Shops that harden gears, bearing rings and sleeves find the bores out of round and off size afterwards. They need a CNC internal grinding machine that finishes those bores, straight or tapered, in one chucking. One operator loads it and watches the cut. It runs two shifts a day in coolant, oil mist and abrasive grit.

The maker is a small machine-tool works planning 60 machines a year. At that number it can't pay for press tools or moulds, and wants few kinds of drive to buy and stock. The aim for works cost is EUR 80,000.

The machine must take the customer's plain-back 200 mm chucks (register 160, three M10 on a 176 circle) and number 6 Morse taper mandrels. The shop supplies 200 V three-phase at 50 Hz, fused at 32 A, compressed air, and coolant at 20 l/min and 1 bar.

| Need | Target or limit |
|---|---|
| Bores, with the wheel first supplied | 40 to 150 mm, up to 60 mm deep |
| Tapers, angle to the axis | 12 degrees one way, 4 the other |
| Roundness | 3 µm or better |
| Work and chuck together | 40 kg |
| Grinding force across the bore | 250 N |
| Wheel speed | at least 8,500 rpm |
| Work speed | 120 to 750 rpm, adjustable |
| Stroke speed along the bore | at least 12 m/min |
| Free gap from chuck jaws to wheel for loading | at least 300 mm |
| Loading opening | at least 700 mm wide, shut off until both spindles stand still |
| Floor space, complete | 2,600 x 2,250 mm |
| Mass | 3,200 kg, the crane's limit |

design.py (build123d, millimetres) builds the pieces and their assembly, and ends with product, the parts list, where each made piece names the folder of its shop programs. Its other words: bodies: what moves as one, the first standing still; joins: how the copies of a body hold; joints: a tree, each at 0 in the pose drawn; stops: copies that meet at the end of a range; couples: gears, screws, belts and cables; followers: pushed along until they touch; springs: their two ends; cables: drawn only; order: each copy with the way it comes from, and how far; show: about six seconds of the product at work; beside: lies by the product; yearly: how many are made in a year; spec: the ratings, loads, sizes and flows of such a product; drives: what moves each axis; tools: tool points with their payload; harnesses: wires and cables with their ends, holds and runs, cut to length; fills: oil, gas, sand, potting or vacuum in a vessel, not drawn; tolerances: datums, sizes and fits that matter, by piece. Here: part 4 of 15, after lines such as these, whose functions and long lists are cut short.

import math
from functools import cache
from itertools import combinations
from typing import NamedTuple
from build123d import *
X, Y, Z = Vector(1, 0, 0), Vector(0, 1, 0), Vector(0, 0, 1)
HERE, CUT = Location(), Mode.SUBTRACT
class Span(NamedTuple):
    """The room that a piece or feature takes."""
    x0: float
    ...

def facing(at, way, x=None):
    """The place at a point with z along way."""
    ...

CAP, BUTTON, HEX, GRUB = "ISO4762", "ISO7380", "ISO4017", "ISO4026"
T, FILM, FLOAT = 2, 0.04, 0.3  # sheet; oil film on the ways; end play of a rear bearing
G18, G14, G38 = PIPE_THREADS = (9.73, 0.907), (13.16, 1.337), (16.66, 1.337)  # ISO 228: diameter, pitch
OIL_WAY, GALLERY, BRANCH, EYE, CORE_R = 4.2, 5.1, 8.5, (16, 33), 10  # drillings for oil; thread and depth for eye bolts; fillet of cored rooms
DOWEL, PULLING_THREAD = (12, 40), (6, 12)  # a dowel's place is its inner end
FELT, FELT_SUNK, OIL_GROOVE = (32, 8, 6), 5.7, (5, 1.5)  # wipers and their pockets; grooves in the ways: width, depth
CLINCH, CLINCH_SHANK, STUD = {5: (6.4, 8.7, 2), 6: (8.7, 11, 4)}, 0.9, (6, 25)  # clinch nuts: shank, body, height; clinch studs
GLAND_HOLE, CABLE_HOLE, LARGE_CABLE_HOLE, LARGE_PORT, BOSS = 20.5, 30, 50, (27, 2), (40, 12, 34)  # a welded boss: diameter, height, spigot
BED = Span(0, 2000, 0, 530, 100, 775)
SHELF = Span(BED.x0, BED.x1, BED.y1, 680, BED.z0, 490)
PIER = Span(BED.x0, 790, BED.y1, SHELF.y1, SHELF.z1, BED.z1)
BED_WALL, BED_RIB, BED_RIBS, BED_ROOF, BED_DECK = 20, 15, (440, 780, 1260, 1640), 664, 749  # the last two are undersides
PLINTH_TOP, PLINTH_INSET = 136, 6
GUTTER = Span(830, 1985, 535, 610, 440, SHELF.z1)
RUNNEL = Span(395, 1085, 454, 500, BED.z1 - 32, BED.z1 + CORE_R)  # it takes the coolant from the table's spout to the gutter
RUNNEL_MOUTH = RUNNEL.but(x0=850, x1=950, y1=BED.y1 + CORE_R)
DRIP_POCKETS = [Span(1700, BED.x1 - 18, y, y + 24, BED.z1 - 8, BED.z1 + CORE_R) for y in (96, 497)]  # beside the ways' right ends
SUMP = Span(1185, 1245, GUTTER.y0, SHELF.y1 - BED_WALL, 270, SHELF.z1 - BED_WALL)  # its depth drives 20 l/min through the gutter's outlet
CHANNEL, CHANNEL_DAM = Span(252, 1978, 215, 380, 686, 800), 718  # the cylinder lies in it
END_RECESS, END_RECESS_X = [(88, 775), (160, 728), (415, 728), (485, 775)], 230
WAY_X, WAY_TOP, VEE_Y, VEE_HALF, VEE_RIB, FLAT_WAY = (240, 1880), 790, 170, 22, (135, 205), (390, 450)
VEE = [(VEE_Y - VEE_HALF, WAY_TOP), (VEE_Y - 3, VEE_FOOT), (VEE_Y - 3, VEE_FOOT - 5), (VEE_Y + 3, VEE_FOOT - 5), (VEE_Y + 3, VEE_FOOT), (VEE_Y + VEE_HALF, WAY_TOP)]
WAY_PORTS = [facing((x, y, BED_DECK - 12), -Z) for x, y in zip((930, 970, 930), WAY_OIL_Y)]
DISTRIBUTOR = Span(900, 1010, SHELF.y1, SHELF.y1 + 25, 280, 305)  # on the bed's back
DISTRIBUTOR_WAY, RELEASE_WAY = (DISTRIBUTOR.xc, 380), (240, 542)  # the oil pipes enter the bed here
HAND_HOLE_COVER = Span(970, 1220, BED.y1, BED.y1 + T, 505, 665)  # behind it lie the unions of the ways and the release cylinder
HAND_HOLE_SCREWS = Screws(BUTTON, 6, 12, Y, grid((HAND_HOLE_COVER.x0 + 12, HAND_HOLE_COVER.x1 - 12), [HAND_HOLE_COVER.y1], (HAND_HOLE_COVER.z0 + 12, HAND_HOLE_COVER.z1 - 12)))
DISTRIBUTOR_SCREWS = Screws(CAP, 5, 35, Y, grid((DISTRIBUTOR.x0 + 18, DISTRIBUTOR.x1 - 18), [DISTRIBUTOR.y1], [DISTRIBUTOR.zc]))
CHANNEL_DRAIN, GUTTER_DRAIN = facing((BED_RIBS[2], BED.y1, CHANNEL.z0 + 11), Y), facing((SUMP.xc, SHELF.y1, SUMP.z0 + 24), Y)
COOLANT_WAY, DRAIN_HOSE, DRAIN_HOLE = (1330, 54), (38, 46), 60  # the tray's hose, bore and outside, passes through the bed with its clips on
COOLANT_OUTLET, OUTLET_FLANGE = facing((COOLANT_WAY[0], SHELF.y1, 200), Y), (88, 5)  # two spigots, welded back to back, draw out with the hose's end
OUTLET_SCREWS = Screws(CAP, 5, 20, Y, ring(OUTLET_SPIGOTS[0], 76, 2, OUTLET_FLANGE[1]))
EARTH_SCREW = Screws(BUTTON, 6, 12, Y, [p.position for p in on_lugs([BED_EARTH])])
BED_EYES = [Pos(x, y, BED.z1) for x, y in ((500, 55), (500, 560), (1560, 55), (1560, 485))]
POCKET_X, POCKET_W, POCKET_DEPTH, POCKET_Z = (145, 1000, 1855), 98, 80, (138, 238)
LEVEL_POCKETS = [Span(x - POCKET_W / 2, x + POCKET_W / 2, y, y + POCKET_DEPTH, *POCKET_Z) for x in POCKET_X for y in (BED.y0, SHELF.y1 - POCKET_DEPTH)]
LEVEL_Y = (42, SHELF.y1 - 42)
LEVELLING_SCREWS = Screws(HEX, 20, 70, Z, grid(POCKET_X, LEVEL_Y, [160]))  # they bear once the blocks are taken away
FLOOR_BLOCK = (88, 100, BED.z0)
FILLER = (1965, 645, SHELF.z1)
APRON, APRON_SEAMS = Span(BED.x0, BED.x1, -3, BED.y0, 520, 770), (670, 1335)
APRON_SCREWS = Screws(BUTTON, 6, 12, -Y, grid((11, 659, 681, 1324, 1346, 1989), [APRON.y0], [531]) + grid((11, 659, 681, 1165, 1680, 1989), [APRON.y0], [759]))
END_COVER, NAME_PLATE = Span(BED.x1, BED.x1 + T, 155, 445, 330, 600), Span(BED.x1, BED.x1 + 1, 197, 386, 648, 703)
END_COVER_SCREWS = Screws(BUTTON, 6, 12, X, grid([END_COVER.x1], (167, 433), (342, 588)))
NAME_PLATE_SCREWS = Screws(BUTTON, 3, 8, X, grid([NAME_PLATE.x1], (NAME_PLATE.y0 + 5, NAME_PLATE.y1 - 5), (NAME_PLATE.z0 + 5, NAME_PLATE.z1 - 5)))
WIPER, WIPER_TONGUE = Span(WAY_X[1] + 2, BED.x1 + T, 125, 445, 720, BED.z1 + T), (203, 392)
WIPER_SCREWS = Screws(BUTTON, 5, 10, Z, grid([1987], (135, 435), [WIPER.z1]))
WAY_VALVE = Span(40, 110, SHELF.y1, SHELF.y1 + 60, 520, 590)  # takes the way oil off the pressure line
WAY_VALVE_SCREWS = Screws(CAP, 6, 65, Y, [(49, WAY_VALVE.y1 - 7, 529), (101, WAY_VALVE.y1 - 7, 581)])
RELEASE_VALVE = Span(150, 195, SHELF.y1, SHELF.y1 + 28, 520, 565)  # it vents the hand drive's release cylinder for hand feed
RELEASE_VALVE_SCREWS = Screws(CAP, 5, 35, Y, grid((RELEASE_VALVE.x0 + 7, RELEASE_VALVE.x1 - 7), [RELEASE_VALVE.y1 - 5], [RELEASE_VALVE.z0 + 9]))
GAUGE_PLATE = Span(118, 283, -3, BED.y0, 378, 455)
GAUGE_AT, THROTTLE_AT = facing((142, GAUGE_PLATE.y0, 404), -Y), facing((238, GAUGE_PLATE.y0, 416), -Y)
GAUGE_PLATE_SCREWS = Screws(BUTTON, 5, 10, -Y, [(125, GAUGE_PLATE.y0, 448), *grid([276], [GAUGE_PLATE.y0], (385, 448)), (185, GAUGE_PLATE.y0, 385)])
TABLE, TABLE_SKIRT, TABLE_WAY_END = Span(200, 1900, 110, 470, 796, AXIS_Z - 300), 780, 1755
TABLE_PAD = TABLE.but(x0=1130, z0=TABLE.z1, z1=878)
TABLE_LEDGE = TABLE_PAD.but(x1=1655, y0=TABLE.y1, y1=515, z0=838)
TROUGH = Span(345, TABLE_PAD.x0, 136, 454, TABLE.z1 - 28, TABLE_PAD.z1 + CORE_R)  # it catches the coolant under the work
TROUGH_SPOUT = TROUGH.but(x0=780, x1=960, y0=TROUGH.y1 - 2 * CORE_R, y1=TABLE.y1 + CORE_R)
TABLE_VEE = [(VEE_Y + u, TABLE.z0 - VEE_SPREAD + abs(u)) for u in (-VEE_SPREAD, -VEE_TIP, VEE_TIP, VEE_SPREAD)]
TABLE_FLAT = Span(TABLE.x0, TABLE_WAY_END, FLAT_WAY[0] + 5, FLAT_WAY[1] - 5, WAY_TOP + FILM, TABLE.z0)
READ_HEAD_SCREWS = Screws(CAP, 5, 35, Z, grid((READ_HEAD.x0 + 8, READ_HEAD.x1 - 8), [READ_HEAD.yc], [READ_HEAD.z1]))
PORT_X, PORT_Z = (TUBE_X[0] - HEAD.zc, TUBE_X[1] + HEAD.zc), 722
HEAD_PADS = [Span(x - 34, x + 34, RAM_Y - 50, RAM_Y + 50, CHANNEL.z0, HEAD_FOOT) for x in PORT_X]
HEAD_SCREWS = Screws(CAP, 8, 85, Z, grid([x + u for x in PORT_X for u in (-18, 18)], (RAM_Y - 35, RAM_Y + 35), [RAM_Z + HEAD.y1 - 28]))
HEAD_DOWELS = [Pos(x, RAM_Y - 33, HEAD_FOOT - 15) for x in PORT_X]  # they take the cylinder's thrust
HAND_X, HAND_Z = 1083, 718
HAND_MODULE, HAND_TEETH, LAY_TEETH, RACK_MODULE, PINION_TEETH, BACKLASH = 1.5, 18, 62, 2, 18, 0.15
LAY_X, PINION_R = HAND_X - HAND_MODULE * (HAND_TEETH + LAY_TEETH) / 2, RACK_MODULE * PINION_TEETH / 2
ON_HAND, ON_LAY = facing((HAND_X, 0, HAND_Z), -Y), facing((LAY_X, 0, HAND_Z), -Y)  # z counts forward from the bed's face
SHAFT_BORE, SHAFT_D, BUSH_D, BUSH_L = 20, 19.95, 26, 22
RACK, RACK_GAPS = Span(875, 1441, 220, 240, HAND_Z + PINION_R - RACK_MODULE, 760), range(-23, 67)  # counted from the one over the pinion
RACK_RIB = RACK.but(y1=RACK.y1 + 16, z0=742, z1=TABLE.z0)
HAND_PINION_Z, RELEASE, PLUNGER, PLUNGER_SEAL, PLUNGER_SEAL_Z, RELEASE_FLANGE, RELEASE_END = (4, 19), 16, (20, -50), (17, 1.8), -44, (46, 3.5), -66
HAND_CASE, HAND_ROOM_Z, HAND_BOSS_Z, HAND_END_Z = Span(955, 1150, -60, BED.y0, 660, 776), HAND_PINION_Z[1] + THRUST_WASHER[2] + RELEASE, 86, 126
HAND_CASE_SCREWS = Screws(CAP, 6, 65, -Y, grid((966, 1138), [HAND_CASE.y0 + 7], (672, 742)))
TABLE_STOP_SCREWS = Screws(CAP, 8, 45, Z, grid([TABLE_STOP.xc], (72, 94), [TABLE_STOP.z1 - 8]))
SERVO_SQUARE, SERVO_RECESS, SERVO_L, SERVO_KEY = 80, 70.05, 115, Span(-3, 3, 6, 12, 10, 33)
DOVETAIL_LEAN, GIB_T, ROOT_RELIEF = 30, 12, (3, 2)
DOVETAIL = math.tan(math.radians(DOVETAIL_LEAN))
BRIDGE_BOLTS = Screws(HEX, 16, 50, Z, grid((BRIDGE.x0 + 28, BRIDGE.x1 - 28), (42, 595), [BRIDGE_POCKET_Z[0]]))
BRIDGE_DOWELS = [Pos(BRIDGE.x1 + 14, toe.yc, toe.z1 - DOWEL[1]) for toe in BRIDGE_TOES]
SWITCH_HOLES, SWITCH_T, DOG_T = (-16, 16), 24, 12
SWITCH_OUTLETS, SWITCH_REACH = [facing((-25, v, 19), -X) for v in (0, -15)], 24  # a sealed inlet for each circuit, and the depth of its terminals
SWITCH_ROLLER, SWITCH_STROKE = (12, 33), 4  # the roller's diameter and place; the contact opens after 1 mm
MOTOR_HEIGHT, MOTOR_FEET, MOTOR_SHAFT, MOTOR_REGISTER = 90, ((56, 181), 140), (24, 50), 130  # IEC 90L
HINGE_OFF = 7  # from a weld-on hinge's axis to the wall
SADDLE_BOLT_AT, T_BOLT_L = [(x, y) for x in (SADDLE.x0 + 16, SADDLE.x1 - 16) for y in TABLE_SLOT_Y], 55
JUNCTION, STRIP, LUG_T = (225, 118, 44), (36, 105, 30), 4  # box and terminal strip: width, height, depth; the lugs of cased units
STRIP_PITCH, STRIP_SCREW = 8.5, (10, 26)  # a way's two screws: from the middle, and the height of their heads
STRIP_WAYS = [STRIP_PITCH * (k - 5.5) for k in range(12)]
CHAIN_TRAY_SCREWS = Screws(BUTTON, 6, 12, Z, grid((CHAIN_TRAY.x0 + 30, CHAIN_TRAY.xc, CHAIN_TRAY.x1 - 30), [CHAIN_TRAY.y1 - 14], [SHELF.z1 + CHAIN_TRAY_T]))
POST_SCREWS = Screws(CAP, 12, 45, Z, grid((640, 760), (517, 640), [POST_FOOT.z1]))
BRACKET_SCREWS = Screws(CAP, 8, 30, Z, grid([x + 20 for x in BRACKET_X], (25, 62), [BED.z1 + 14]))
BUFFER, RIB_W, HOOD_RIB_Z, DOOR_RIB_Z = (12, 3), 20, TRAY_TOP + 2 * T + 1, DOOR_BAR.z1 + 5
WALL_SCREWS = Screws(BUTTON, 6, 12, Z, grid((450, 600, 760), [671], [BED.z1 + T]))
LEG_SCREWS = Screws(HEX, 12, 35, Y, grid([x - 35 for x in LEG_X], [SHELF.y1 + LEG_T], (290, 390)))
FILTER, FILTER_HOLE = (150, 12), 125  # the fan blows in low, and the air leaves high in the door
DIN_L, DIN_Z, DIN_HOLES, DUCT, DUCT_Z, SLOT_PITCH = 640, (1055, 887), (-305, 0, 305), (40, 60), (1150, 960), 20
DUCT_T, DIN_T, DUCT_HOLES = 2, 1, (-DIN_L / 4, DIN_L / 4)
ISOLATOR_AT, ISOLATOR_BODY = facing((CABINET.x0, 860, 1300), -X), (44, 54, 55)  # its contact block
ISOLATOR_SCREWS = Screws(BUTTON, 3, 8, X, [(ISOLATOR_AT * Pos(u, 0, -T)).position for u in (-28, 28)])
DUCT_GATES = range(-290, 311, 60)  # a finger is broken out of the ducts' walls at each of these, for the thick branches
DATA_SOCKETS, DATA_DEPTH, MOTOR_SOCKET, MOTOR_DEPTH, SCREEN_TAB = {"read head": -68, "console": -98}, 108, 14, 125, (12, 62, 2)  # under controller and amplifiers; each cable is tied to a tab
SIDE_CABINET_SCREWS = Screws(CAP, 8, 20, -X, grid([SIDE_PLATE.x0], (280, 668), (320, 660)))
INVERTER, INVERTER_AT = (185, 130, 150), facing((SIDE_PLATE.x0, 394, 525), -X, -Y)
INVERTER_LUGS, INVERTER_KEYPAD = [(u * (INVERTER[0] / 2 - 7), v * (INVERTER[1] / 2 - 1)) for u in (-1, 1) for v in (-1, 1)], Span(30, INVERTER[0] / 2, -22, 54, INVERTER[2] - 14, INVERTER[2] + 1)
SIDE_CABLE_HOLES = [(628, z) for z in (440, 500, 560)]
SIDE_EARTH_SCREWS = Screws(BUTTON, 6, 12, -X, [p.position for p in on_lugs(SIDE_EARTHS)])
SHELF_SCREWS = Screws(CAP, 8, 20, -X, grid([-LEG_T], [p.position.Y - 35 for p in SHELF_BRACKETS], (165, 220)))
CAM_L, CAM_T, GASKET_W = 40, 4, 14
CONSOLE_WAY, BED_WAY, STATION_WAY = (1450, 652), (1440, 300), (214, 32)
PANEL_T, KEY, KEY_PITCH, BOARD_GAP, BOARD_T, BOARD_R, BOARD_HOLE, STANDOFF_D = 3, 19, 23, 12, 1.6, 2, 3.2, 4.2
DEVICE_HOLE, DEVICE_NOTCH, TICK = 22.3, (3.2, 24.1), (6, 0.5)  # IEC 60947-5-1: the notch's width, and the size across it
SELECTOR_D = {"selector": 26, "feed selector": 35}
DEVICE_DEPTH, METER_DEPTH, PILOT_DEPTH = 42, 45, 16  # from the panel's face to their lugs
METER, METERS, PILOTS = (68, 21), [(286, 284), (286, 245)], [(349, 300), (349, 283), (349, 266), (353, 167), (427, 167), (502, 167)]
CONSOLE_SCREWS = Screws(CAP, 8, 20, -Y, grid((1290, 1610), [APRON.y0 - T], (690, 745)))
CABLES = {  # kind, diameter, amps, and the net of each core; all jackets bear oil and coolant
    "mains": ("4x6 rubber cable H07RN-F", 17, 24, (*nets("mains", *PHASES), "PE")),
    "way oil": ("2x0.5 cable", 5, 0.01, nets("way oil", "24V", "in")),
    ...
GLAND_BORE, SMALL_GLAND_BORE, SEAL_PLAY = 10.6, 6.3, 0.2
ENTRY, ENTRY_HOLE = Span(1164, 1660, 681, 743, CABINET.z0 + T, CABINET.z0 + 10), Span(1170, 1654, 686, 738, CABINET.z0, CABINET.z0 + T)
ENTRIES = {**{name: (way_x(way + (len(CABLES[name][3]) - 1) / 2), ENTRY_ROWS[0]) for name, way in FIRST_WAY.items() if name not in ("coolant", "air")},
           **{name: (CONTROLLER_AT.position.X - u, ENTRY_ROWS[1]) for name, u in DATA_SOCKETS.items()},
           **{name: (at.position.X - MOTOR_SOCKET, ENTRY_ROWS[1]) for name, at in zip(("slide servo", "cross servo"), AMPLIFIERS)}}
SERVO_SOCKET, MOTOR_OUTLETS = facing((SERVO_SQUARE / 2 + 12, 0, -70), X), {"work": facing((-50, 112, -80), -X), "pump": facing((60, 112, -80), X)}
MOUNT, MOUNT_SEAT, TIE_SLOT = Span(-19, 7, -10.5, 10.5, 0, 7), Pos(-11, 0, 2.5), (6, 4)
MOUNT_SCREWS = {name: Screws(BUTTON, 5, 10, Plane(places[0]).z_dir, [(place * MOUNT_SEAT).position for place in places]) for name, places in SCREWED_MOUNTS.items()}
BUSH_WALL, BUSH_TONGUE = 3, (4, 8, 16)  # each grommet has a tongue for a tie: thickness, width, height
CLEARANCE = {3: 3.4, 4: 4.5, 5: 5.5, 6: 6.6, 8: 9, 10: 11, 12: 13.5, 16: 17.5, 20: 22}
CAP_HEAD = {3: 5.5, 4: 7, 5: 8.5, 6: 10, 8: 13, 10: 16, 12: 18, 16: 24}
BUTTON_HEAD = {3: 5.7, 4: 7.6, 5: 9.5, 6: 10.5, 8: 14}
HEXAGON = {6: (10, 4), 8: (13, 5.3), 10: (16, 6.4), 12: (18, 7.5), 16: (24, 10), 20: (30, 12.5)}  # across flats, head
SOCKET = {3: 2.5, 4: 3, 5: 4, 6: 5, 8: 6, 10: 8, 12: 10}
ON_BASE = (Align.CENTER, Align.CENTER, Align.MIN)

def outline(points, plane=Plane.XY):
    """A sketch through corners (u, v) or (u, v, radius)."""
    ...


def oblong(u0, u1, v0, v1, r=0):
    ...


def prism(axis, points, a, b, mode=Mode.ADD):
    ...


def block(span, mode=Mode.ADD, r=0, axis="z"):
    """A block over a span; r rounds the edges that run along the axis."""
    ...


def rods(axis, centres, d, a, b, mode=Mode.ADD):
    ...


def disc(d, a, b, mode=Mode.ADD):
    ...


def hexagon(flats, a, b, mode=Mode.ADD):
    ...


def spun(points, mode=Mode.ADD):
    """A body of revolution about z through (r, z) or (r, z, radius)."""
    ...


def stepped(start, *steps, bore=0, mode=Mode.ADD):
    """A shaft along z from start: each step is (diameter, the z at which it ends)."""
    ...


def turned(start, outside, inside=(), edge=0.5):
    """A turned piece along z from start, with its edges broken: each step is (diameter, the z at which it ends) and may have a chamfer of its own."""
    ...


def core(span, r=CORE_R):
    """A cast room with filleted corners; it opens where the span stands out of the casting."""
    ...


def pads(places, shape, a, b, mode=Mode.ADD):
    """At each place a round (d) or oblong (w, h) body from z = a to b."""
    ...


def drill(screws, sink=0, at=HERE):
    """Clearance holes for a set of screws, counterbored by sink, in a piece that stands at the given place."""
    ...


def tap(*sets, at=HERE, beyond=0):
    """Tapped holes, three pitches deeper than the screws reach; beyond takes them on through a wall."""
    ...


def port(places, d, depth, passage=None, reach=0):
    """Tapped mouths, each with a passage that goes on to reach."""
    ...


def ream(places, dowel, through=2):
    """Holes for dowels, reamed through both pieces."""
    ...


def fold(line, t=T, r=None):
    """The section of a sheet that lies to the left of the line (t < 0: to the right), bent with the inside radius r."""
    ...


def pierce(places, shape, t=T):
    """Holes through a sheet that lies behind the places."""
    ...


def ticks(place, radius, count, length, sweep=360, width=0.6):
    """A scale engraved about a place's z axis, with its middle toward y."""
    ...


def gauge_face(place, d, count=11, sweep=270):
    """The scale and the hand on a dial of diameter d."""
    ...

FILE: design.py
def teeth(module, count, phase, a, b):
    """Involute teeth of 20 degrees about z; the first tooth stands at the angle phase."""
    pitch, angle = module * count / 2, math.radians(20)
    base, root, tip = pitch * math.cos(angle), pitch - 1.25 * module, pitch + module
    involute = lambda r: math.tan(q := math.acos(min(base / r, 1))) - q
    half = lambda r: (math.pi * module / 2 - BACKLASH / 2) / (2 * pitch) + involute(pitch) - involute(r)
    start, edges = max(base, root), []
    for k in range(count):
        at = lambda r, side, k=k: Vector(r, 0).rotate(Axis.Z, phase + 360 * k / count + side * math.degrees(half(r)))
        for side in (-1, 1):
            edges.append(Edge.make_three_point_arc(at(start, side), at((start + tip) / 2, side), at(tip, side)))
            if start > root:
                edges.append(Edge.make_line(at(root, side), at(start, side)))
        edges += [Edge.make_three_point_arc(at(tip, -1), at(tip, 0), at(tip, 1)), Edge.make_three_point_arc(at(root, 1), at(root, 0, k + 0.5), at(root, -1, k + 1))]
    extrude(Face(Wire(edges)).translate((0, 0, a)), b - a, dir=Z)


def belt(first, second, section):
    """A belt round two pulleys (y, z, diameter); its section has corners (x, height above that diameter)."""
    (y0, z0, d0), (y1, z1, d1) = first, second
    line, lean = math.atan2(z1 - z0, y1 - y0), math.acos((d0 - d1) / 2 / math.hypot(y1 - y0, z1 - z0))
    out = lambda a: Vector(0, math.cos(a), math.sin(a))
    on = lambda y, z, d, a: Vector(0, y, z) + out(a) * d / 2
    cross = lambda wheel, a: outline(section, Plane(on(*wheel, a), X, X.cross(out(a))))
    for wheel, other, start, wrap in ((first, second, line + lean, 2 * (math.pi - lean)), (second, first, line - lean, 2 * lean)):
        revolve(cross(wheel, start), Axis((0, *wheel[:2]), X), math.degrees(wrap))
        run = on(*other, start) - on(*wheel, start)
        extrude(cross(wheel, start), run.length, dir=run)


def dovetail(tail, left=0, right=0, over=0):
    """The section (x, z) of a 60 degree dovetail, widened at either side and raised by over."""
    x0, x1, z0, z1 = tail
    out = (z1 + over - z0) * DOVETAIL
    return [(x0 - left, z0), (x1 + right, z0), (x1 + right + out, z1 + over), (x0 - left - out, z1 + over)]


def root_reliefs(tail):
    """The sections of the grooves that run on from a dovetail's flanks, where scraper and cutter run out."""
    (w, h), z = ROOT_RELIEF, tail[2]
    return [[(x, z), (x + side * w, z), (x + side * w, z - h), (x - side * h * DOVETAIL, z - h)] for x, side in ((tail[0], -1), (tail[1], 1))]


# ================================================================ standard parts
@cache
def make_screw(kind, d, length):
    with BuildPart() as part:
        disc(d, -length, 0)
        if kind == CAP:
            spun([(0, 0), (CAP_HEAD[d] / 2, 0), (CAP_HEAD[d] / 2, 0.9 * d), (CAP_HEAD[d] / 2 - 0.1 * d, d), (0, d)])
            hexagon(SOCKET[d], 0.45 * d, d, CUT)
        elif kind == BUTTON:
            spun([(0, 0), (BUTTON_HEAD[d] / 2, 0), (BUTTON_HEAD[d] / 2, 0.12 * d), (BUTTON_HEAD[d] * 0.4, 0.36 * d), (BUTTON_HEAD[d] * 0.24, 0.55 * d), (0, 0.55 * d)])
            hexagon(0.6 * d, 0.2 * d, d, CUT)
        elif kind == HEX:
            hexagon(HEXAGON[d][0], 0, HEXAGON[d][1])
        else:
            hexagon(d / 2, -0.5 * d, 0, CUT)
    return part.part


@cache
def make_nut(d, height):
    with BuildPart() as part:
        hexagon(HEXAGON[d][0], 0, height)
        disc(d, 0, height, CUT)
    return part.part


@cache
def make_ring(bore, outside, width):
    """Washers, bushes, collars, ring nuts and bearing rings."""
    with BuildPart() as part:
        stepped(0, (outside, width), bore=bore)
    return part.part


def make_pin(d, length):
    with BuildPart() as part:
        disc(d, 0, length)
        chamfer(part.edges().filter_by(GeomType.CIRCLE), d / 10)
    return part.part


@cache
def make_o_ring(bore, cord):
    with BuildPart() as part:
        Torus((bore + cord) / 2, cord / 2)
    return part.part


def seal_groove(seal, z, inside):
    """Squeezes the cord by 15%; inside: the groove lies in a bore."""
    bore, cord = seal
    stepped(z - 0.68 * cord, (bore + (1.7 if inside else 4) * cord, z + 0.68 * cord), bore=bore - cord * inside, mode=CUT)


def make_pull_dowel():
    with BuildPart() as part:
        add(make_pin(*DOWEL))
        port([Pos(0, 0, DOWEL[1])], *PULLING_THREAD)
    return part.part


def make_inner_ring(bore, outside, width):
    return make_ring(bore, bore + 0.32 * (outside - bore), width)


def make_outer_ring(bore, outside, width):
    """With its balls and cage."""
    return make_ring(bore + 0.32 * (outside - bore) + 0.1, outside, width)


@cache
def make_locknut(d, outside, width):
    with BuildPart() as part:
        stepped(0, (outside, width), bore=d)
        with PolarLocations(outside / 2, 4):
            Box(5, 6, width, align=ON_BASE, mode=CUT)
    return part.part


@cache
def make_plug(d, flats):
    with BuildPart() as part:
        stepped(-10, (d, 0), (flats + 6, 3))
        hexagon(flats, 3, 9)
    return part.part


@cache
def make_pipe_plug():
    """G1/8 with a hexagon socket."""
    with BuildPart() as part:
        disc(G18[0], -8, 0)
        hexagon(5, -4, 0, CUT)
    return part.part


@cache
def make_union(thread, stud, flats, length, bore):
    """A male stud coupling with its nut."""
    with BuildPart() as part:
        stepped(-stud, (thread[0], length / 2))
        hexagon(flats, 0, 0.3 * length)
        hexagon(flats, length / 2, length)
        disc(bore, -stud, length, CUT)
    return part.part


@cache
def make_lip_seal(shaft, outside, width):
    with BuildPart() as part:
        spun([(shaft / 2 + 0.6, 0), (outside / 2, 0), (outside / 2, width), (shaft / 2 + 0.6, width), (shaft / 2 - 0.15, width / 2)])
    return part.part


@cache
def make_spring(wire, outer, fitted_length, **_):
    return make_ring(outer - 2 * wire, outer, fitted_length)


@cache
def make_parallel_key(span):
    with BuildPart() as part:
        block(span, r=span.x1 - 0.1, axis="y")
    return part.part


@cache
def make_t_bolt():
    """DIN 787 M12 for a slot of 14."""
    with BuildPart() as part:
        block((-11, 11, -11, 11, -8, 0))
        disc(12, 0, T_BOLT_L)
    return part.part


@cache
def make_t_nut():
    """DIN 508 M8 for a slot of 10."""
    with BuildPart() as part:
        block((-7.5, 7.5, -7.5, 7.5, -6, 0))
        block((-4.8, 4.8, -7.5, 7.5, 0, 6))
        disc(8, -6, 6, CUT)
    return part.part


@cache
def make_wiper():
    """It stands a little out of its pocket."""
    w, h, t = FELT
    with BuildPart() as part:
        block((-w / 2, w / 2, -h / 2, h / 2, -FELT_SUNK, t - FELT_SUNK), r=3)
    return part.part


@cache
def make_gland(cable, d=20, snap=False):
    """A cable gland with its seal closed on the cable; it has a fine thread, or barbs that snap behind a sheet."""
    with BuildPart() as part:
        disc(d, -8, 0)
        hexagon(d + 4, 0, 5)
        spun([(0, 5), (d / 2 + 1, 5), (d / 2 + 1, d, 4), (0, d)])
        if snap:
            prism("y", [(1 - d / 2, -8), (d / 2 - 1, -8), (d / 2 + 0.7, -T), (-d / 2 - 0.7, -T)], -3, 3)
        disc(d - 6, -8, 5, CUT)
        disc(cable + SEAL_PLAY, 5, d, CUT)
    return part.part


@cache
def make_cable_bush(hole):
    """Rubber, a little larger than its hole; the cable is tied to its tongue."""
    with BuildPart() as part:
        stepped(-5, (hole + 0.3, 0), (hole + 8, 3), bore=hole - 2 * BUSH_WALL)
        pads([Pos(hole / 2 - BUSH_WALL + BUSH_TONGUE[0] / 2, 0)], BUSH_TONGUE[:2], 0, BUSH_TONGUE[2])
    return part.part


@cache
def make_cable_entry():
    """A split frame that snaps into the cabinet's floor; a slit insert seals and grips each cable."""
    e, hole = ENTRY, ENTRY_HOLE
    with BuildPart() as part:
        block(e, r=6)
        block((hole.x0 + 0.2, hole.x1 - 0.2, hole.y0 + 0.2, hole.y1 - 0.2, hole.z0 - 7, hole.z1), r=3)
        for x in (e.x0 + 30, e.xc, e.x1 - 30):
            prism("x", [(hole.y0 + 0.2, hole.z0 - 7), (hole.y1 - 0.2, hole.z0 - 7), (hole.y1 + 0.5, hole.z0), (hole.y0 - 0.5, hole.z0)], x - 8, x + 8)  # barbs
        for name, at in ENTRIES.items():
            rods("z", [at], CABLES[name][1] + SEAL_PLAY, hole.z0 - 7, e.z1, CUT)
    return part.part


@cache
def make_clinch_nut(d):
    shank, body, height = CLINCH[d]
    with BuildPart() as part:
        stepped(-CLINCH_SHANK, (shank, 0), (body, height), bore=d)
    return part.part


@cache
def make_stud():
    d, length = STUD
    with BuildPart() as part:
        disc(d, 0, length)
        chamfer(part.edges().sort_by(Axis.Z)[-1], d / 10)
    return part.part

@cache
def make_tie_mount():
    """A saddle for cables along x, with an adhesive sole and a sunk hole for a screw; the ties pass through its tunnel."""
    with BuildPart() as part:
        block(MOUNT, r=3)
        block((-TIE_SLOT[0] / 2, TIE_SLOT[0] / 2, MOUNT.y0, MOUNT.y1, 2, MOUNT.z1 - 2.5), CUT)
        pads([MOUNT_SEAT], 10.5, 0, MOUNT.z1, CUT)
        pierce([MOUNT_SEAT], CLEARANCE[5], MOUNT_SEAT.position.Z)
    return part.part


@cache
def make_buffer():
    d, height = BUFFER
    with BuildPart() as part:
        spun([(0, 0), (d / 2, 0), (0.42 * d, -height), (0, -height)])
    return part.part


@cache
def make_hose_tail():
    with BuildPart() as part:
        stepped(-12, (LARGE_PORT[0], 0), (25, 40))
        hexagon(32, 0, 8)
        disc(19, -12, 40, CUT)
    return part.part


@cache
def make_boss():
    """Its spigot centres it for welding."""
    d, height, spigot = BOSS
    with BuildPart() as part:
        turned(-T, [(spigot - 0.3, 0), (d, height)])
        disc(LARGE_PORT[0], -T, height, CUT)
    return part.part


def make_filter(fan):
    """A louvred filter that snaps into a square hole, with or without its fan."""
    (side, height), body = FILTER, FILTER_HOLE - 0.4
    with BuildPart() as part:
        block((-side / 2, side / 2, -side / 2, side / 2, 0, height), r=6)
        block((-body / 2, body / 2, -body / 2, body / 2, -60 if fan else -12, 0), r=3)
        prism("y", [(-body / 2, -9), (body / 2, -9), (body / 2 + 0.7, -T), (-body / 2 - 0.7, -T)], -8, 8)  # barbs
        disc(body - 8, -60, 4, CUT)
        pads([Pos(0, 11 * k) for k in range(-5, 6)], (body - 8, 6), 4, height, CUT)
        if fan:
            disc(44, -60, -22)
            pads([Rot(0, 0, turn) for turn in (45, 135)], (body - 4, 5), -60, -56)
    return part.part


@cache
def make_duct():
    """Slotted wiring duct; its fingers turn in and keep the wires."""
    w, h = DUCT
    with BuildPart() as part:
        block((-DIN_L / 2, DIN_L / 2, -w / 2, w / 2, 0, h))
        block((-DIN_L / 2, DIN_L / 2, 2 - w / 2, w / 2 - 2, 2, h - 2), CUT)
        block((-DIN_L / 2, DIN_L / 2, 8 - w / 2, w / 2 - 8, 2, h), CUT)
        pads([Pos(SLOT_PITCH * k, 0) for k in range(-15, 16)], (12, w), 10, h, CUT)
        pads([Pos(u, 0) for u in DUCT_GATES], (SLOT_PITCH, w), 10, h, CUT)
        rods("z", [(u, 0) for u in DUCT_HOLES], 5.5, 0, 2, CUT)
    return part.part


@cache
def make_eye_bolt():
    """DIN 580 M8."""
    with BuildPart() as part:
        stepped(-13, (8, 0), (20, 6))
        with Locations(facing((0, 0, 18), Y)):
            Torus(14, 4)
    return part.part


@cache
def make_grip(span, height, d):
    """A bow handle, tapped M6 at both feet."""
    with BuildPart() as part:
        with BuildLine(Plane.XZ) as path:
            FilletPolyline((-span / 2, 0), (-span / 2, height), (span / 2, height), (span / 2, 0), radius=0.9 * d)
        with BuildSketch():
            with Locations((-span / 2, 0)):
                Circle(d / 2)
        sweep(path=path.line)
        rods("z", [(-span / 2, 0), (span / 2, 0)], 6, 0, 13, CUT)
    return part.part


@cache
def make_hinge_half(moving):
    """A weld-on hinge about z; the wall lies at x = HINGE_OFF, the door toward +y."""
    side = 1 if moving else -1
    with BuildPart() as part:
        disc(12, 0.1 * moving, side * 30)
        prism("z", [(0, 0), (5, 0), (HINGE_OFF, side * 4), (HINGE_OFF, side * 14), (4, side * 14), (0, side * 5)], side * 2, side * 28)
        disc(6.1 if moving else 6, 0, 21 if moving else 20, CUT if moving else Mode.ADD)
    return part.part


@cache
def make_latch_housing():
    """A quarter-turn latch for a hole of 22.3."""
    with BuildPart() as part:
        stepped(-14, (22, 0), (28, 4), bore=10.1)
    return part.part


def make_latch_spindle(door_depth):
    with BuildPart() as part:
        stepped(-door_depth - T - 0.1, (10, 4.1), (18, 7))
        block((-9, 9, -1, 1, 5, 7), CUT)
    return part.part


def make_latch_cam():
    with BuildPart() as part:
        prism("z", oblong(-10, CAM_L, -9, 9, 8), -T - 0.1 - CAM_T, -T - 0.1)
    return part.part


def make_mains_plug():
    with BuildPart() as part:
        spun([(0, 0), (17, 0), (20, 24), (33, 50), (33, 100), (36, 100), (36, 112), (28.5, 112), (28.5, 156), (25, 156), (25, 116), (0, 116)])
        rods("z", [tuple(Vector(12.5, 0).rotate(Axis.Z, 90 * k))[:2] for k in range(4)], 6, 116, 152)
    return part.part


def make_gasket(span, axis, edge=2 * T + 1):
    """A foam frame inside a door, as it is squeezed."""
    sizes = [span[:2], span[2:4], span[4:]]
    depth = sizes.pop("xyz".index(axis))
    (u0, u1), (v0, v1) = sizes
    with BuildPart() as part:
        for inset, mode in ((edge, Mode.ADD), (edge + GASKET_W, CUT)):
            prism(axis, oblong(u0 + inset, u1 - inset, v0 + inset, v1 - inset, 4), *depth, mode)
    return part.part


def motor_body(start, cowl):
    """Ribbed stator and fan cowl of an IEC 90L motor; the shaft's shoulder is at z = 0."""
    stepped(-205, (156, start))
    with Locations((0, 0, -200)):
        with PolarLocations(82, 20, 9):
            Box(12, 4, 195 + start, align=ON_BASE)
    spun([(0, -290), (cowl / 2, -290, 15), (cowl / 2, -200), (0, -200)])
    with BuildSketch(Plane.XY.offset(-290)) as grille:
        for r in range(round(cowl / 2) - 25, 12, -12):
            Circle(r + 8)
            Circle(r, mode=CUT)
        Rectangle(cowl, 6, mode=CUT)
        Rectangle(6, cowl, mode=CUT)
        Circle(7)
    extrude(grille.sketch, 25, mode=CUT)
    disc(25.1, -60, 0, CUT)


@cache
def make_foot_motor(eye=False):
    with BuildPart() as part:
        stepped(-20, (140, -8), (60, 0))
        motor_body(-20, 178)
        if eye:
            rods("y", [(0, -170)], 18, 70, 96)
            with Locations((0, 108, -170)):
                Torus(14, 4)
        for side in (-1, 1):
            prism("z", [(side * 30, -MOTOR_HEIGHT), (side * 85, -MOTOR_HEIGHT), (side * 85, 10 - MOTOR_HEIGHT), (side * 56, 10 - MOTOR_HEIGHT), (side * 50, -55), (side * 30, -65)], -195,
                -40)
        pads([facing((u * MOTOR_FEET[1] / 2, 10 - MOTOR_HEIGHT, -w), Y) for u in (-1, 1) for w in MOTOR_FEET[0]], 10, -10, 0, CUT)
        pads([facing((u * MOTOR_FEET[1] / 2, 10 - MOTOR_HEIGHT, -w), Y) for u in (-1, 1) for w in MOTOR_FEET[0]], 17, 0, 38, CUT)
        block((-42, 42, 70, 130, -125, -35), r=14, axis="y")
        pads([MOTOR_OUTLETS["pump" if eye else "work"]], 22, -18, 0)
    return part.part


@cache
def make_flange_motor():
    """B5: flange 200, spigot 130, holes on 165."""
    with BuildPart() as part:
        stepped(-45, (128, -10), (200, 0), (MOTOR_REGISTER, 3.5))
        motor_body(-45, 186)
        disc(110, 0, 4, CUT)
        pads([Rot(0, 0, 45 + 90 * k) * Pos(82.5, 0) for k in range(4)], 12, -10, 0, CUT)
        block((-42, 30, 70, 125, -190, -110), r=8)
        rods("z", [(-6, 106)], 26, -206, -190)
    return part.part


@cache
def make_motor_shaft():
    """24 x 50 with its key 8 x 7 and an M8 in its end."""
    with BuildPart() as part:
        stepped(-60, (25, 0), (MOTOR_SHAFT[0], MOTOR_SHAFT[1]))
        block((-4, 4, 8, 15, 6, 46))
        disc(8, MOTOR_SHAFT[1] - 22, MOTOR_SHAFT[1], CUT)
    return part.part


@cache
def make_servo_case():
    """Servo 80: spigot 70, four holes on 90."""
    with BuildPart() as part:
        block((-SERVO_SQUARE / 2, SERVO_SQUARE / 2, -SERVO_SQUARE / 2, SERVO_SQUARE / 2, -8, 0), r=5)
        prism("z", [(u, v) for a, b in ((1, 1), (-1, 1), (-1, -1), (1, -1)) for u, v in ((40 * a, 14 * b), (14 * a, 40 * b))[::a * b]], -92, -8)
        spun([(0, -SERVO_L), (35, -SERVO_L, 5), (35, -92), (0, -92)])
        disc(70, 0, 3)
        disc(20.1, -40, 3, CUT)
        pads([Rot(0, 0, 45 + 90 * k) * Pos(45, 0) for k in range(4)], 6.6, -8, 0, CUT)
        pads([SERVO_SOCKET], 17, SERVO_SQUARE / 2 - SERVO_SOCKET.position.X, 0)  # M17, for motor and encoder in one cable
    return part.part


@cache
def make_servo_shaft():
    with BuildPart() as part:
        stepped(-40, (20, 3), (19, 35))
        block(SERVO_KEY)
    return part.part


@cache
def make_limit_switch():
    """Its plunger stands toward +y."""
    with BuildPart() as part:
        block((-24, 24, -20, 16, 0, SWITCH_T), r=3)
        rods("y", [(0, 10)], 14, 16, 22)
        rods("y", [(0, 10)], 10.1, 4, 22, CUT)
        pads(SWITCH_OUTLETS, 9, -4, 0)
        pierce(SWITCH_OUTLETS, SMALL_GLAND_BORE, SWITCH_REACH)
        rods("z", [(u, 8) for u in SWITCH_HOLES], 5.5, 0, SWITCH_T, CUT)
    return part.part


@cache
def make_switch_plunger():
    d, v = SWITCH_ROLLER
    with BuildPart() as part:
        rods("y", [(0, 10)], 10, 4 + SWITCH_STROKE, v - 1)
        rods("z", [(0, v)], d, 7, 13)
    return part.part


@cache
def make_drive(w, h, depth, ribs=0, tabs=()):
    """A cased unit with a fixing lug above and below; under it, screened cables are tied to tabs (u, height)."""
    with BuildPart() as part:
        block((-w / 2, w / 2, -h / 2, h / 2, 0, depth), r=2)
        block((-w / 2 + 2, w / 2 - 2, -h / 2 - 17, h / 2 + 17, 0, LUG_T))
        rods("z", [(0, v * (h / 2 + 9)) for v in (-1, 1)], 5.5, 0, LUG_T, CUT)
        if ribs:
            pads([Pos(0, h * ((k + 1) / (ribs + 1) - 0.5)) for k in range(ribs)], (w - 8, 2), depth - 2, depth, CUT)
        for u, z in tabs:
            block((u - SCREEN_TAB[0] / 2, u + SCREEN_TAB[0] / 2, -h / 2 - SCREEN_TAB[1], -h / 2, z - SCREEN_TAB[2], z))
    return part.part


@cache
def make_terminal_strip():
    """Each way has two screws between its barriers."""
    w, _, depth = STRIP
    with BuildPart() as part:
        add(make_drive(*STRIP))
        pads([Pos(side * w / 2, v) for side in (-1, 1) for v in STRIP_WAYS], (w - 8, 7), depth - 7, depth, CUT)
        rods("z", [(side * STRIP_SCREW[0], v) for side in (-1, 1) for v in STRIP_WAYS], 6, depth - 7, STRIP_SCREW[1])
    return part.part


def make_inverter():
    """A ribbed case on a finned heat sink, with a fan and vents on top."""
    (w, h, depth), k, sink = INVERTER, INVERTER_KEYPAD, 60
    with BuildPart() as part:
        block((-w / 2, w / 2, -k.y1, k.y1, 0, depth), r=2)
        block((14 - w / 2, w / 2 - 14, -h / 2, h / 2, sink, depth - 6))
        pads([Pos(u, v) for u, v in INVERTER_LUGS], (14, 22), 0, LUG_T)
        rods("z", INVERTER_LUGS, 5.5, 0, LUG_T, CUT)
        pads([Pos(10 * n, 0) for n in range(8)], (2, h), 0, sink)
        rods("y", [(-45, sink / 2)], 50, k.y1, h / 2)
        pads([facing((30 * i, h / 2, sink + 14 * j), Y) for i in range(-2, 3) for j in range(1, 6)], (25, 5), -2, 0, CUT)
        pads([Pos((k.x0 - w / 2) / 2, 5 * n) for n in range(-10, 11)], (k.x0 + w / 2 - 6, 1), depth - 1, depth, CUT)
        add(inverter_keypad())
    return part.part


def inverter_keypad():
    """It plugs into the inverter's front."""
    k = INVERTER_KEYPAD
    with BuildPart() as part:
        block(k, r=2)
        block((k.x0 + 4, k.x1 - 4, k.yc - 4, k.y1 - 8, k.z1 - 1, k.z1), CUT)
        rods("z", [(k.xc + 14 * i, k.y0 + v) for i in (-1, 0, 1) for v in (10, 25)], 11, k.z1, k.z1 + 1)
    return part.part


@cache
def make_din_rail():
    """35 x 7.5."""
    with BuildPart() as part:
        prism("x", fold([(-17.5, 6.5), (-13.5, 6.5), (-13.5, 0), (13.5, 0), (13.5, 6.5), (17.5, 6.5)], 1, 0.5), -DIN_L / 2, DIN_L / 2)
        rods("z", [(u, 0) for u in DIN_HOLES], 5.5, 0, 1, CUT)
    return part.part


@cache
def make_din_unit(w, h, depth):
    """A unit that clips behind the lips of the rail."""
    with BuildPart() as part:
        prism("x", [(-h / 2, 4), (-17, 4), (-17, 6.5), (-17.5, 6.5), (-17.5, 7.5), (17.5, 7.5), (17.5, 6.5), (17, 6.5), (17, 4), (h / 2, 4), (h / 2, 0.7 * depth), (22, 0.7 * depth),
            (22, depth), (-22, depth), (-22, 0.7 * depth), (-h / 2, 0.7 * depth)], -w / 2, w / 2)
    return part.part


@cache
def make_device(kind):
    """Panel devices for a hole of 22.3, held by a ring nut."""
    with BuildPart() as part:
        stepped(-DEVICE_DEPTH, (19, -14), (22, 0))
        if kind in SELECTOR_D:
            r = SELECTOR_D[kind] / 2
            spun([(0, 0), (r, 0), (r, 4), (r - 4, 11, 2), (0, 11)])
            prism("z", [(-5, -r - 2, 3), (5, -r - 2, 3), (2, r + 3, 1.5), (-2, r + 3, 1.5)], 2, 22)
            fillet(part.edges().group_by(Axis.Z)[-1], 1)
        elif kind == "pot":
            spun([(0, 0), (15, 0), (15, 3), (12, 4), (11, 20, 2), (0, 20)])
        elif kind == "joystick":
            spun([(0, 0), (18, 0), (18, 5), (13, 8), (12, 13), (7, 16), (3, 24), (3, 38), (5.5, 42), (5.5, 52, 4), (0, 52)])
        elif kind == "blank":
            spun([(0, 0), (13, 0), (13, 3, 2), (0, 3)])
        elif kind == "button":
            spun([(0, 0), (15, 0), (15, 8), (11.5, 9), (11.5, 17, 5), (0, 17)])
        elif kind == "stop":
            spun([(0, 0), (22, 0), (22, 2), (14, 2), (14, 18), (20, 19), (20, 31, 8), (0, 31)])
        elif kind == "dial":
            spun([(0, 0), (46, 0), (46, 8), (42, 16), (29, 16), (28, 38, 3), (0, 38)])
            ticks(Pos(0, 0, 16), 38, 50, 7)
        elif kind == "gauge":
            spun([(0, 0), (14, 0), (14, 6), (7, 6), (7, 32), (27, 32), (27, 56), (24, 56), (24, 53), (0, 53)])
            gauge_face(Pos(0, 0, 53), 48)
        elif kind == "throttle":
            spun([(0, 0), (15, 0), (15, 8), (8, 8), (8, 24), (22, 26), (22, 42, 5), (0, 42)])
        else:  # isolator
            block((-32, 32, -32, 32, 0, 8), r=5)
            block((-7, 7, -28, 28, 8, 34), r=5)
            pads([HERE], ISOLATOR_BODY[:2], -ISOLATOR_BODY[2], 0)
            pads([ISOLATOR_AT.inverse() * place for place in ISOLATOR_SCREWS.places], ISOLATOR_SCREWS.d, -ISOLATOR_SCREWS.length - 1, 0, CUT)
    return part.part


@cache
def make_key(w=KEY, h=KEY, proud=6):
    """A key or display that stands on the board and looks through the panel."""
    with BuildPart() as part:
        block((-w / 2, w / 2, -h / 2, h / 2, -BOARD_GAP, proud), r=1.5)
        if proud > 1:
            chamfer(part.edges().group_by(Axis.Z)[-1], 1.2)
    return part.part


def make_meter():
    w, h = METER
    with BuildPart() as part:
        block((2 - w / 2, w / 2 - 2, 2 - h / 2, h / 2 - 2, -METER_DEPTH, 0))
        with BuildSketch(Plane.XZ) as lens:
            with BuildLine():
                Polyline((-w / 2, 4), (-w / 2, 0), (w / 2, 0), (w / 2, 4))
                ThreePointArc((w / 2, 4), (0, 13), (-w / 2, 4))
            make_face()
        extrude(lens.sketch, h / 2, both=True)
        crown = lens.sketch.edges().filter_by(GeomType.CIRCLE)[0]
        scale = [facing(crown @ (k / 14), crown @ (k / 14) - crown.arc_center, Y) * Pos(-h / 4, 0) for k in range(2, 13)]
        pads(scale, (h / 3, 0.6), -0.4, 1, CUT)
        prism("y", [(2 - w / 2, -PANEL_T - 6), (w / 2 - 2, -PANEL_T - 6), (w / 2 - 1.3, -PANEL_T), (1.3 - w / 2, -PANEL_T)], -4, 4)  # barbs
    return part.part


def make_pilot():
    with BuildPart() as part:
        spun([(0, -PILOT_DEPTH), (3, -PILOT_DEPTH), (3, -7), (3.45, -PANEL_T), (3, -PANEL_T), (3, 0), (4.5, 0), (4.5, 3, 2), (0, 3)])
    return part.part


# ================================================================ bed
def bed_casting():
    wall, floor = BED_WALL, BED.z0 + BED_WALL
    with BuildPart() as bed:
        block(BED.but(y1=SHELF.y1, z0=PLINTH_TOP, z1=SHELF.z1), r=8)
        block(BED.but(z0=SHELF.z1), r=8)
        block(PIER.but(y0=PIER.y0 - 20), r=8)
        block((BED.x0 + PLINTH_INSET, BED.x1 - 1, BED.y0 + PLINTH_INSET, SHELF.y1 - PLINTH_INSET, BED.z0, PLINTH_TOP), r=8)
        for y in (VEE_RIB, FLAT_WAY):
            block((*WAY_X, *y, BED.z1, WAY_TOP))
        # Cells between the cross ribs, open below
        ends = [BED.x0 + wall - BED_RIB / 2, *BED_RIBS, BED.x1 - wall + BED_RIB / 2]
        for a, b in zip(ends, ends[1:]):
            cell = Span(a + BED_RIB / 2, b - BED_RIB / 2, BED.y0 + wall, SHELF.y1 - wall, floor, BED_ROOF)
            under_pier = b < PIER.x1
            if not under_pier:
                core(cell.but(z1=GUTTER.z0 - wall))
                core(cell.but(x0=cell.x0 + wall, x1=min(cell.x1, FILLER[0] - 25) - wall, y0=GUTTER.y1 + BED_RIB, z1=SHELF.z1 - wall))
                cell = cell.but(y1=BED.y1 - wall)
            core(cell)
            for side in (cell.but(y1=CHANNEL.y0 - BED_RIB), cell.but(y0=CHANNEL.y1 + BED_RIB)):
                core(side.but(x0=max(side.x0, CHANNEL.x0), z1=BED_DECK - 10 * (under_pier and (side.y0 > CHANNEL.y1 or a < CHANNEL.x0))))
                if a < CHANNEL.x0:
                    core(side.but(z1=END_RECESS[1][1] - wall))
            if a < CHANNEL.x0:
                for side in (cell.but(y1=END_RECESS[0][0] - BED_RIB), cell.but(y0=END_RECESS[-1][0] + BED_RIB)):
                    core(side.but(z1=BED_DECK - 10))
            block(cell.but(x0=cell.x0 + 70, x1=cell.x1 - 70, y0=130, y1=480, z0=BED.z0, z1=floor), CUT, r=50)
        rods("x", [(270, 400)], 240, BED_RIBS[0] - BED_RIB, BED_RIBS[-1] + BED_RIB, CUT)
        block((BED.x1 - wall, BED.x1, END_COVER.y0 + 28, END_COVER.y1 - 28, END_COVER.z0 + 28, END_COVER.z1 - 28), CUT, r=25, axis="x")
        # Bosses for the hand drive, the oil ports, the drain and the eye bolts
        block((LAY_X - 25, HAND_X + 25, wall / 2, 44, HAND_Z - 25, BED_DECK + 5), r=8, axis="y")
        block((LAY_X - 25, LAY_X + 25, CHANNEL.y0 - 27, CHANNEL.y0, HAND_Z - 25, BED_DECK + 5), r=8, axis="y")
        pads(WAY_PORTS, 30, -20, 2)
        pads([CHANNEL_DRAIN], 40, CHANNEL.y1 - BED.y1, -wall / 2)
        pads(BED_EYES, 40, -EYE[1] - 12, -10)
        for pocket in LEVEL_POCKETS:
            front = pocket.y0 == BED.y0
            block((pocket.x0 - 16, pocket.x1 + 16, pocket.y0 + (10 if front else -16), pocket.y1 + (16 if front else -10), floor, pocket.z1 + 16))
            block(pocket, CUT, r=12, axis="y")
        # The channel gathers the way oil; runnel, gutter and sump gather the coolant
        block((RUNNEL.x0 - BED_RIB, RUNNEL.x1 + BED_RIB, RUNNEL.y0 - BED_RIB, BED.y1 - wall / 2, RUNNEL.z0 - BED_RIB, BED_DECK + 5), r=8)
        block((SUMP.x0 - BED_RIB, SUMP.x1 + BED_RIB, SUMP.y0 - BED_RIB, SUMP.y1 + wall / 2, SUMP.z0 - BED_RIB, SUMP.z1 + wall / 2), r=8)
        for room in (RUNNEL, RUNNEL_MOUTH, SUMP):
            core(room, 6)
        core(CHANNEL)
        for pad in HEAD_PADS:
            block(pad, r=8)
        block(CHANNEL.but(x0=BED.x0, x1=BED.x1, z0=CHANNEL_DAM), CUT, r=8, axis="x")
        prism("x", END_RECESS, BED.x0, END_RECESS_X, CUT)
        block(GUTTER, CUT, r=20)
        for pocket in DRIP_POCKETS:
            block(pocket, CUT, r=CORE_R)
        block((GUTTER.x1 - 30, BED.x1, GUTTER.y0, GUTTER.y1, GUTTER.z1 - 25, GUTTER.z1 + 10), CUT, r=10, axis="x")
        core((FILLER[0] - 22, FILLER[0] + 18, GUTTER.yc, FILLER[1] + 18, GUTTER.z0, GUTTER.z1 - 18), 6)
        # Ways for hoses and cables
        rods("y", [(x, PORT_Z) for x in PORT_X], 28, CHANNEL.y1 - 5, SHELF.y1, CUT)
        rods("y", [(WAY_VALVE.xc, WAY_VALVE.zc), RELEASE_WAY], CABLE_HOLE, SHELF.y1 - wall, SHELF.y1, CUT)
        pads([GAUGE_AT, THROTTLE_AT], 38, -40, 0, CUT)
        rods("x", SIDE_CABLE_HOLES, LARGE_CABLE_HOLE, BED.x0, BED.x0 + wall + CORE_R, CUT)
        rods("y", [CONSOLE_WAY], CABLE_HOLE, BED.y0, BED.y0 + wall, CUT)
        rods("y", [BED_WAY, DISTRIBUTOR_WAY], LARGE_CABLE_HOLE, SHELF.y1 - wall, SHELF.y1, CUT)
        block((HAND_HOLE_COVER.x0 + wall, HAND_HOLE_COVER.x1 - wall, BED.y1 - wall, BED.y1, HAND_HOLE_COVER.z0 + wall, HAND_HOLE_COVER.z1 - wall), CUT, r=25, axis="y")
        rods("z", [STATION_WAY], CABLE_HOLE, BED_ROOF, BED.z1, CUT)
        rods("z", [COOLANT_WAY], DRAIN_HOLE, BED_DECK, BED.z1, CUT)
        pads([COOLANT_OUTLET], DRAIN_HOLE, -wall, 0, CUT)
    return bed.part

def make_bed():
    with BuildPart() as bed:
        add(bed_casting())
        prism("x", VEE, END_RECESS_X, WAY_X[1], CUT)
        rods("z", [(x, y) for x in POCKET_X for y in LEVEL_Y], LEVELLING_SCREWS.d, BED.z0, POCKET_Z[0], CUT)
        pads([ON_LAY], BUSH_D, -CHANNEL.y0, 0, CUT)
        pads([ON_HAND], BUSH_D, RELEASE_END, 0, CUT)
        pads(WAY_PORTS, 18, 0, 2, CUT)
        port(WAY_PORTS, G18[0], 12, OIL_WAY, WAY_TOP - WAY_PORTS[0].position.Z)
        port([CHANNEL_DRAIN], G38[0], 17, 14, BED.y1 - CHANNEL.y1 + CORE_R)
        port([Pos(FILLER), GUTTER_DRAIN], LARGE_PORT[0], BED_WALL)
        port(BED_EYES, *EYE)
        ream(BRIDGE_DOWELS + HEAD_DOWELS, DOWEL)
        tap(APRON_SCREWS, END_COVER_SCREWS, WIPER_SCREWS, GAUGE_PLATE_SCREWS, HEAD_SCREWS, HAND_CASE_SCREWS, TABLE_STOP_SCREWS, BRIDGE_BOLTS, POST_SCREWS, BRACKET_SCREWS, WALL_SCREWS,
            LEG_SCREWS, WAY_VALVE_SCREWS, READ_HEAD_SCREWS, EARTH_SCREW, SIDE_EARTH_SCREWS, RELEASE_VALVE_SCREWS, HAND_HOLE_SCREWS, CHAIN_TRAY_SCREWS, DISTRIBUTOR_SCREWS,
            OUTLET_SCREWS, NAME_PLATE_SCREWS)
        tap(SIDE_CABINET_SCREWS, SHELF_SCREWS, CONSOLE_SCREWS, beyond=10)
        tap(MOUNT_SCREWS["Bed"])
    return bed.part


def make_distributor():
    """One inlet at its end; four outlets with metering units above."""
    s = DISTRIBUTOR
    with BuildPart() as part:
        block(s, r=2, axis="x")
        rods("x", [(s.yc, s.zc)], 12, s.x0 - 12, s.x0)
        rods("z", [(s.xc + 16 * (k - 1.5), s.yc) for k in range(4)], 11, s.z1, s.z1 + 20)
        drill(DISTRIBUTOR_SCREWS)
    return part.part


def make_floor_block():
    with BuildPart() as part:
        Box(*FLOOR_BLOCK, align=ON_BASE)
        fillet(part.edges().filter_by(Axis.Z), 3)
    return part.part


def make_apron(k):
    ends = [APRON.x0 - 0.2, *APRON_SEAMS, APRON.x1 + 0.2]
    with BuildPart() as part:
        block(APRON.but(x0=ends[k] + 0.2, x1=ends[k + 1] - 0.2), r=1.5, axis="y")
        block(HAND_CASE.but(x0=HAND_CASE.x0 - 0.5, x1=HAND_CASE.x1 + 0.5, z0=HAND_CASE.z0 - 0.5, z1=HAND_CASE.z1 + 10), CUT, r=6, axis="y")
        rods("y", [CONSOLE_WAY], CABLE_HOLE, APRON.y0, APRON.y1, CUT)
        for screws in (APRON_SCREWS, CONSOLE_SCREWS):
            drill(screws)
    return part.part


def make_end_cover():
    with BuildPart() as part:
        block(END_COVER, r=3, axis="x")
        drill(END_COVER_SCREWS)
    return part.part


def make_hand_hole_cover():
    with BuildPart() as part:
        block(HAND_HOLE_COVER, r=3, axis="y")
        drill(HAND_HOLE_SCREWS)
    return part.part


def make_name_plate(span, screws=None):
    with BuildPart() as part:
        block(span, r=2, axis="x")
        if screws:
            drill(screws)
    return part.part


def make_way_end_cover():
    with BuildPart() as part:
        prism("y", fold([(WIPER.x0, WIPER.z1), (WIPER.x1 + T, WIPER.z1), (WIPER.x1 + T, WIPER.z0)], -T), *WIPER_TONGUE)
        block(WIPER.but(x1=BED.x1, z0=BED.z1))
        drill(WIPER_SCREWS)
    return part.part


def make_way_valve():
    v = WAY_VALVE
    with BuildPart() as part:
        block(v, r=4, axis="y")
        rods("y", [(v.xc, v.zc)], 36, v.y1, v.y1 + 55)
        rods("x", [(v.y1 + 36, v.zc)], 34, v.x0 - 4, v.xc)
        rods("x", [(v.yc, v.zc)], 36, v.x0 - 8, v.x0)
        drill(WAY_VALVE_SCREWS, 7)
    return part.part


def make_release_valve():
    """The coil stands on top."""
    v = RELEASE_VALVE
    with BuildPart() as part:
        block(v, r=2, axis="y")
        block(v.but(x0=v.xc - 15, x1=v.xc + 15, y0=v.y0 + 2, z0=v.z1, z1=v.z1 + 36), r=4)
        drill(RELEASE_VALVE_SCREWS, 5)
    return part.part


def make_gauge_plate():
    with BuildPart() as part:
        block(GAUGE_PLATE, r=2, axis="y")
        pierce([GAUGE_AT, THROTTLE_AT], DEVICE_HOLE, PANEL_T)
        drill(GAUGE_PLATE_SCREWS)
    return part.part


# ================================================================ table, cylinder, hand drive
def table_casting():
    with BuildPart() as table:
        block(TABLE)
        block(TABLE_PAD)
        block(TABLE_LEDGE)
        for y in (TABLE.y0, TABLE.y1 - 12):
            block(TABLE.but(y0=y, y1=y + 12, z0=TABLE_SKIRT, z1=TABLE.z0))
        prism("x", TABLE_VEE, TABLE.x0, TABLE_WAY_END)
        block(TABLE_FLAT)
        block(RACK_RIB)
        block(RACK.but(z0=RACK_RIB.z0 - 1), CUT)
        for x0, x1 in ((340, 630), (650, 880), (900, 1130), (1150, 1345), (1365, 1560), (1635, 1870)):
            core((x0, x1, 260, 385, TABLE.z0 - 20, (TROUGH.z0 if x0 < TROUGH.x1 else TABLE.z1) - 18))
        for room in (TROUGH, TROUGH_SPOUT):
            core(room, 6)
    return table.part
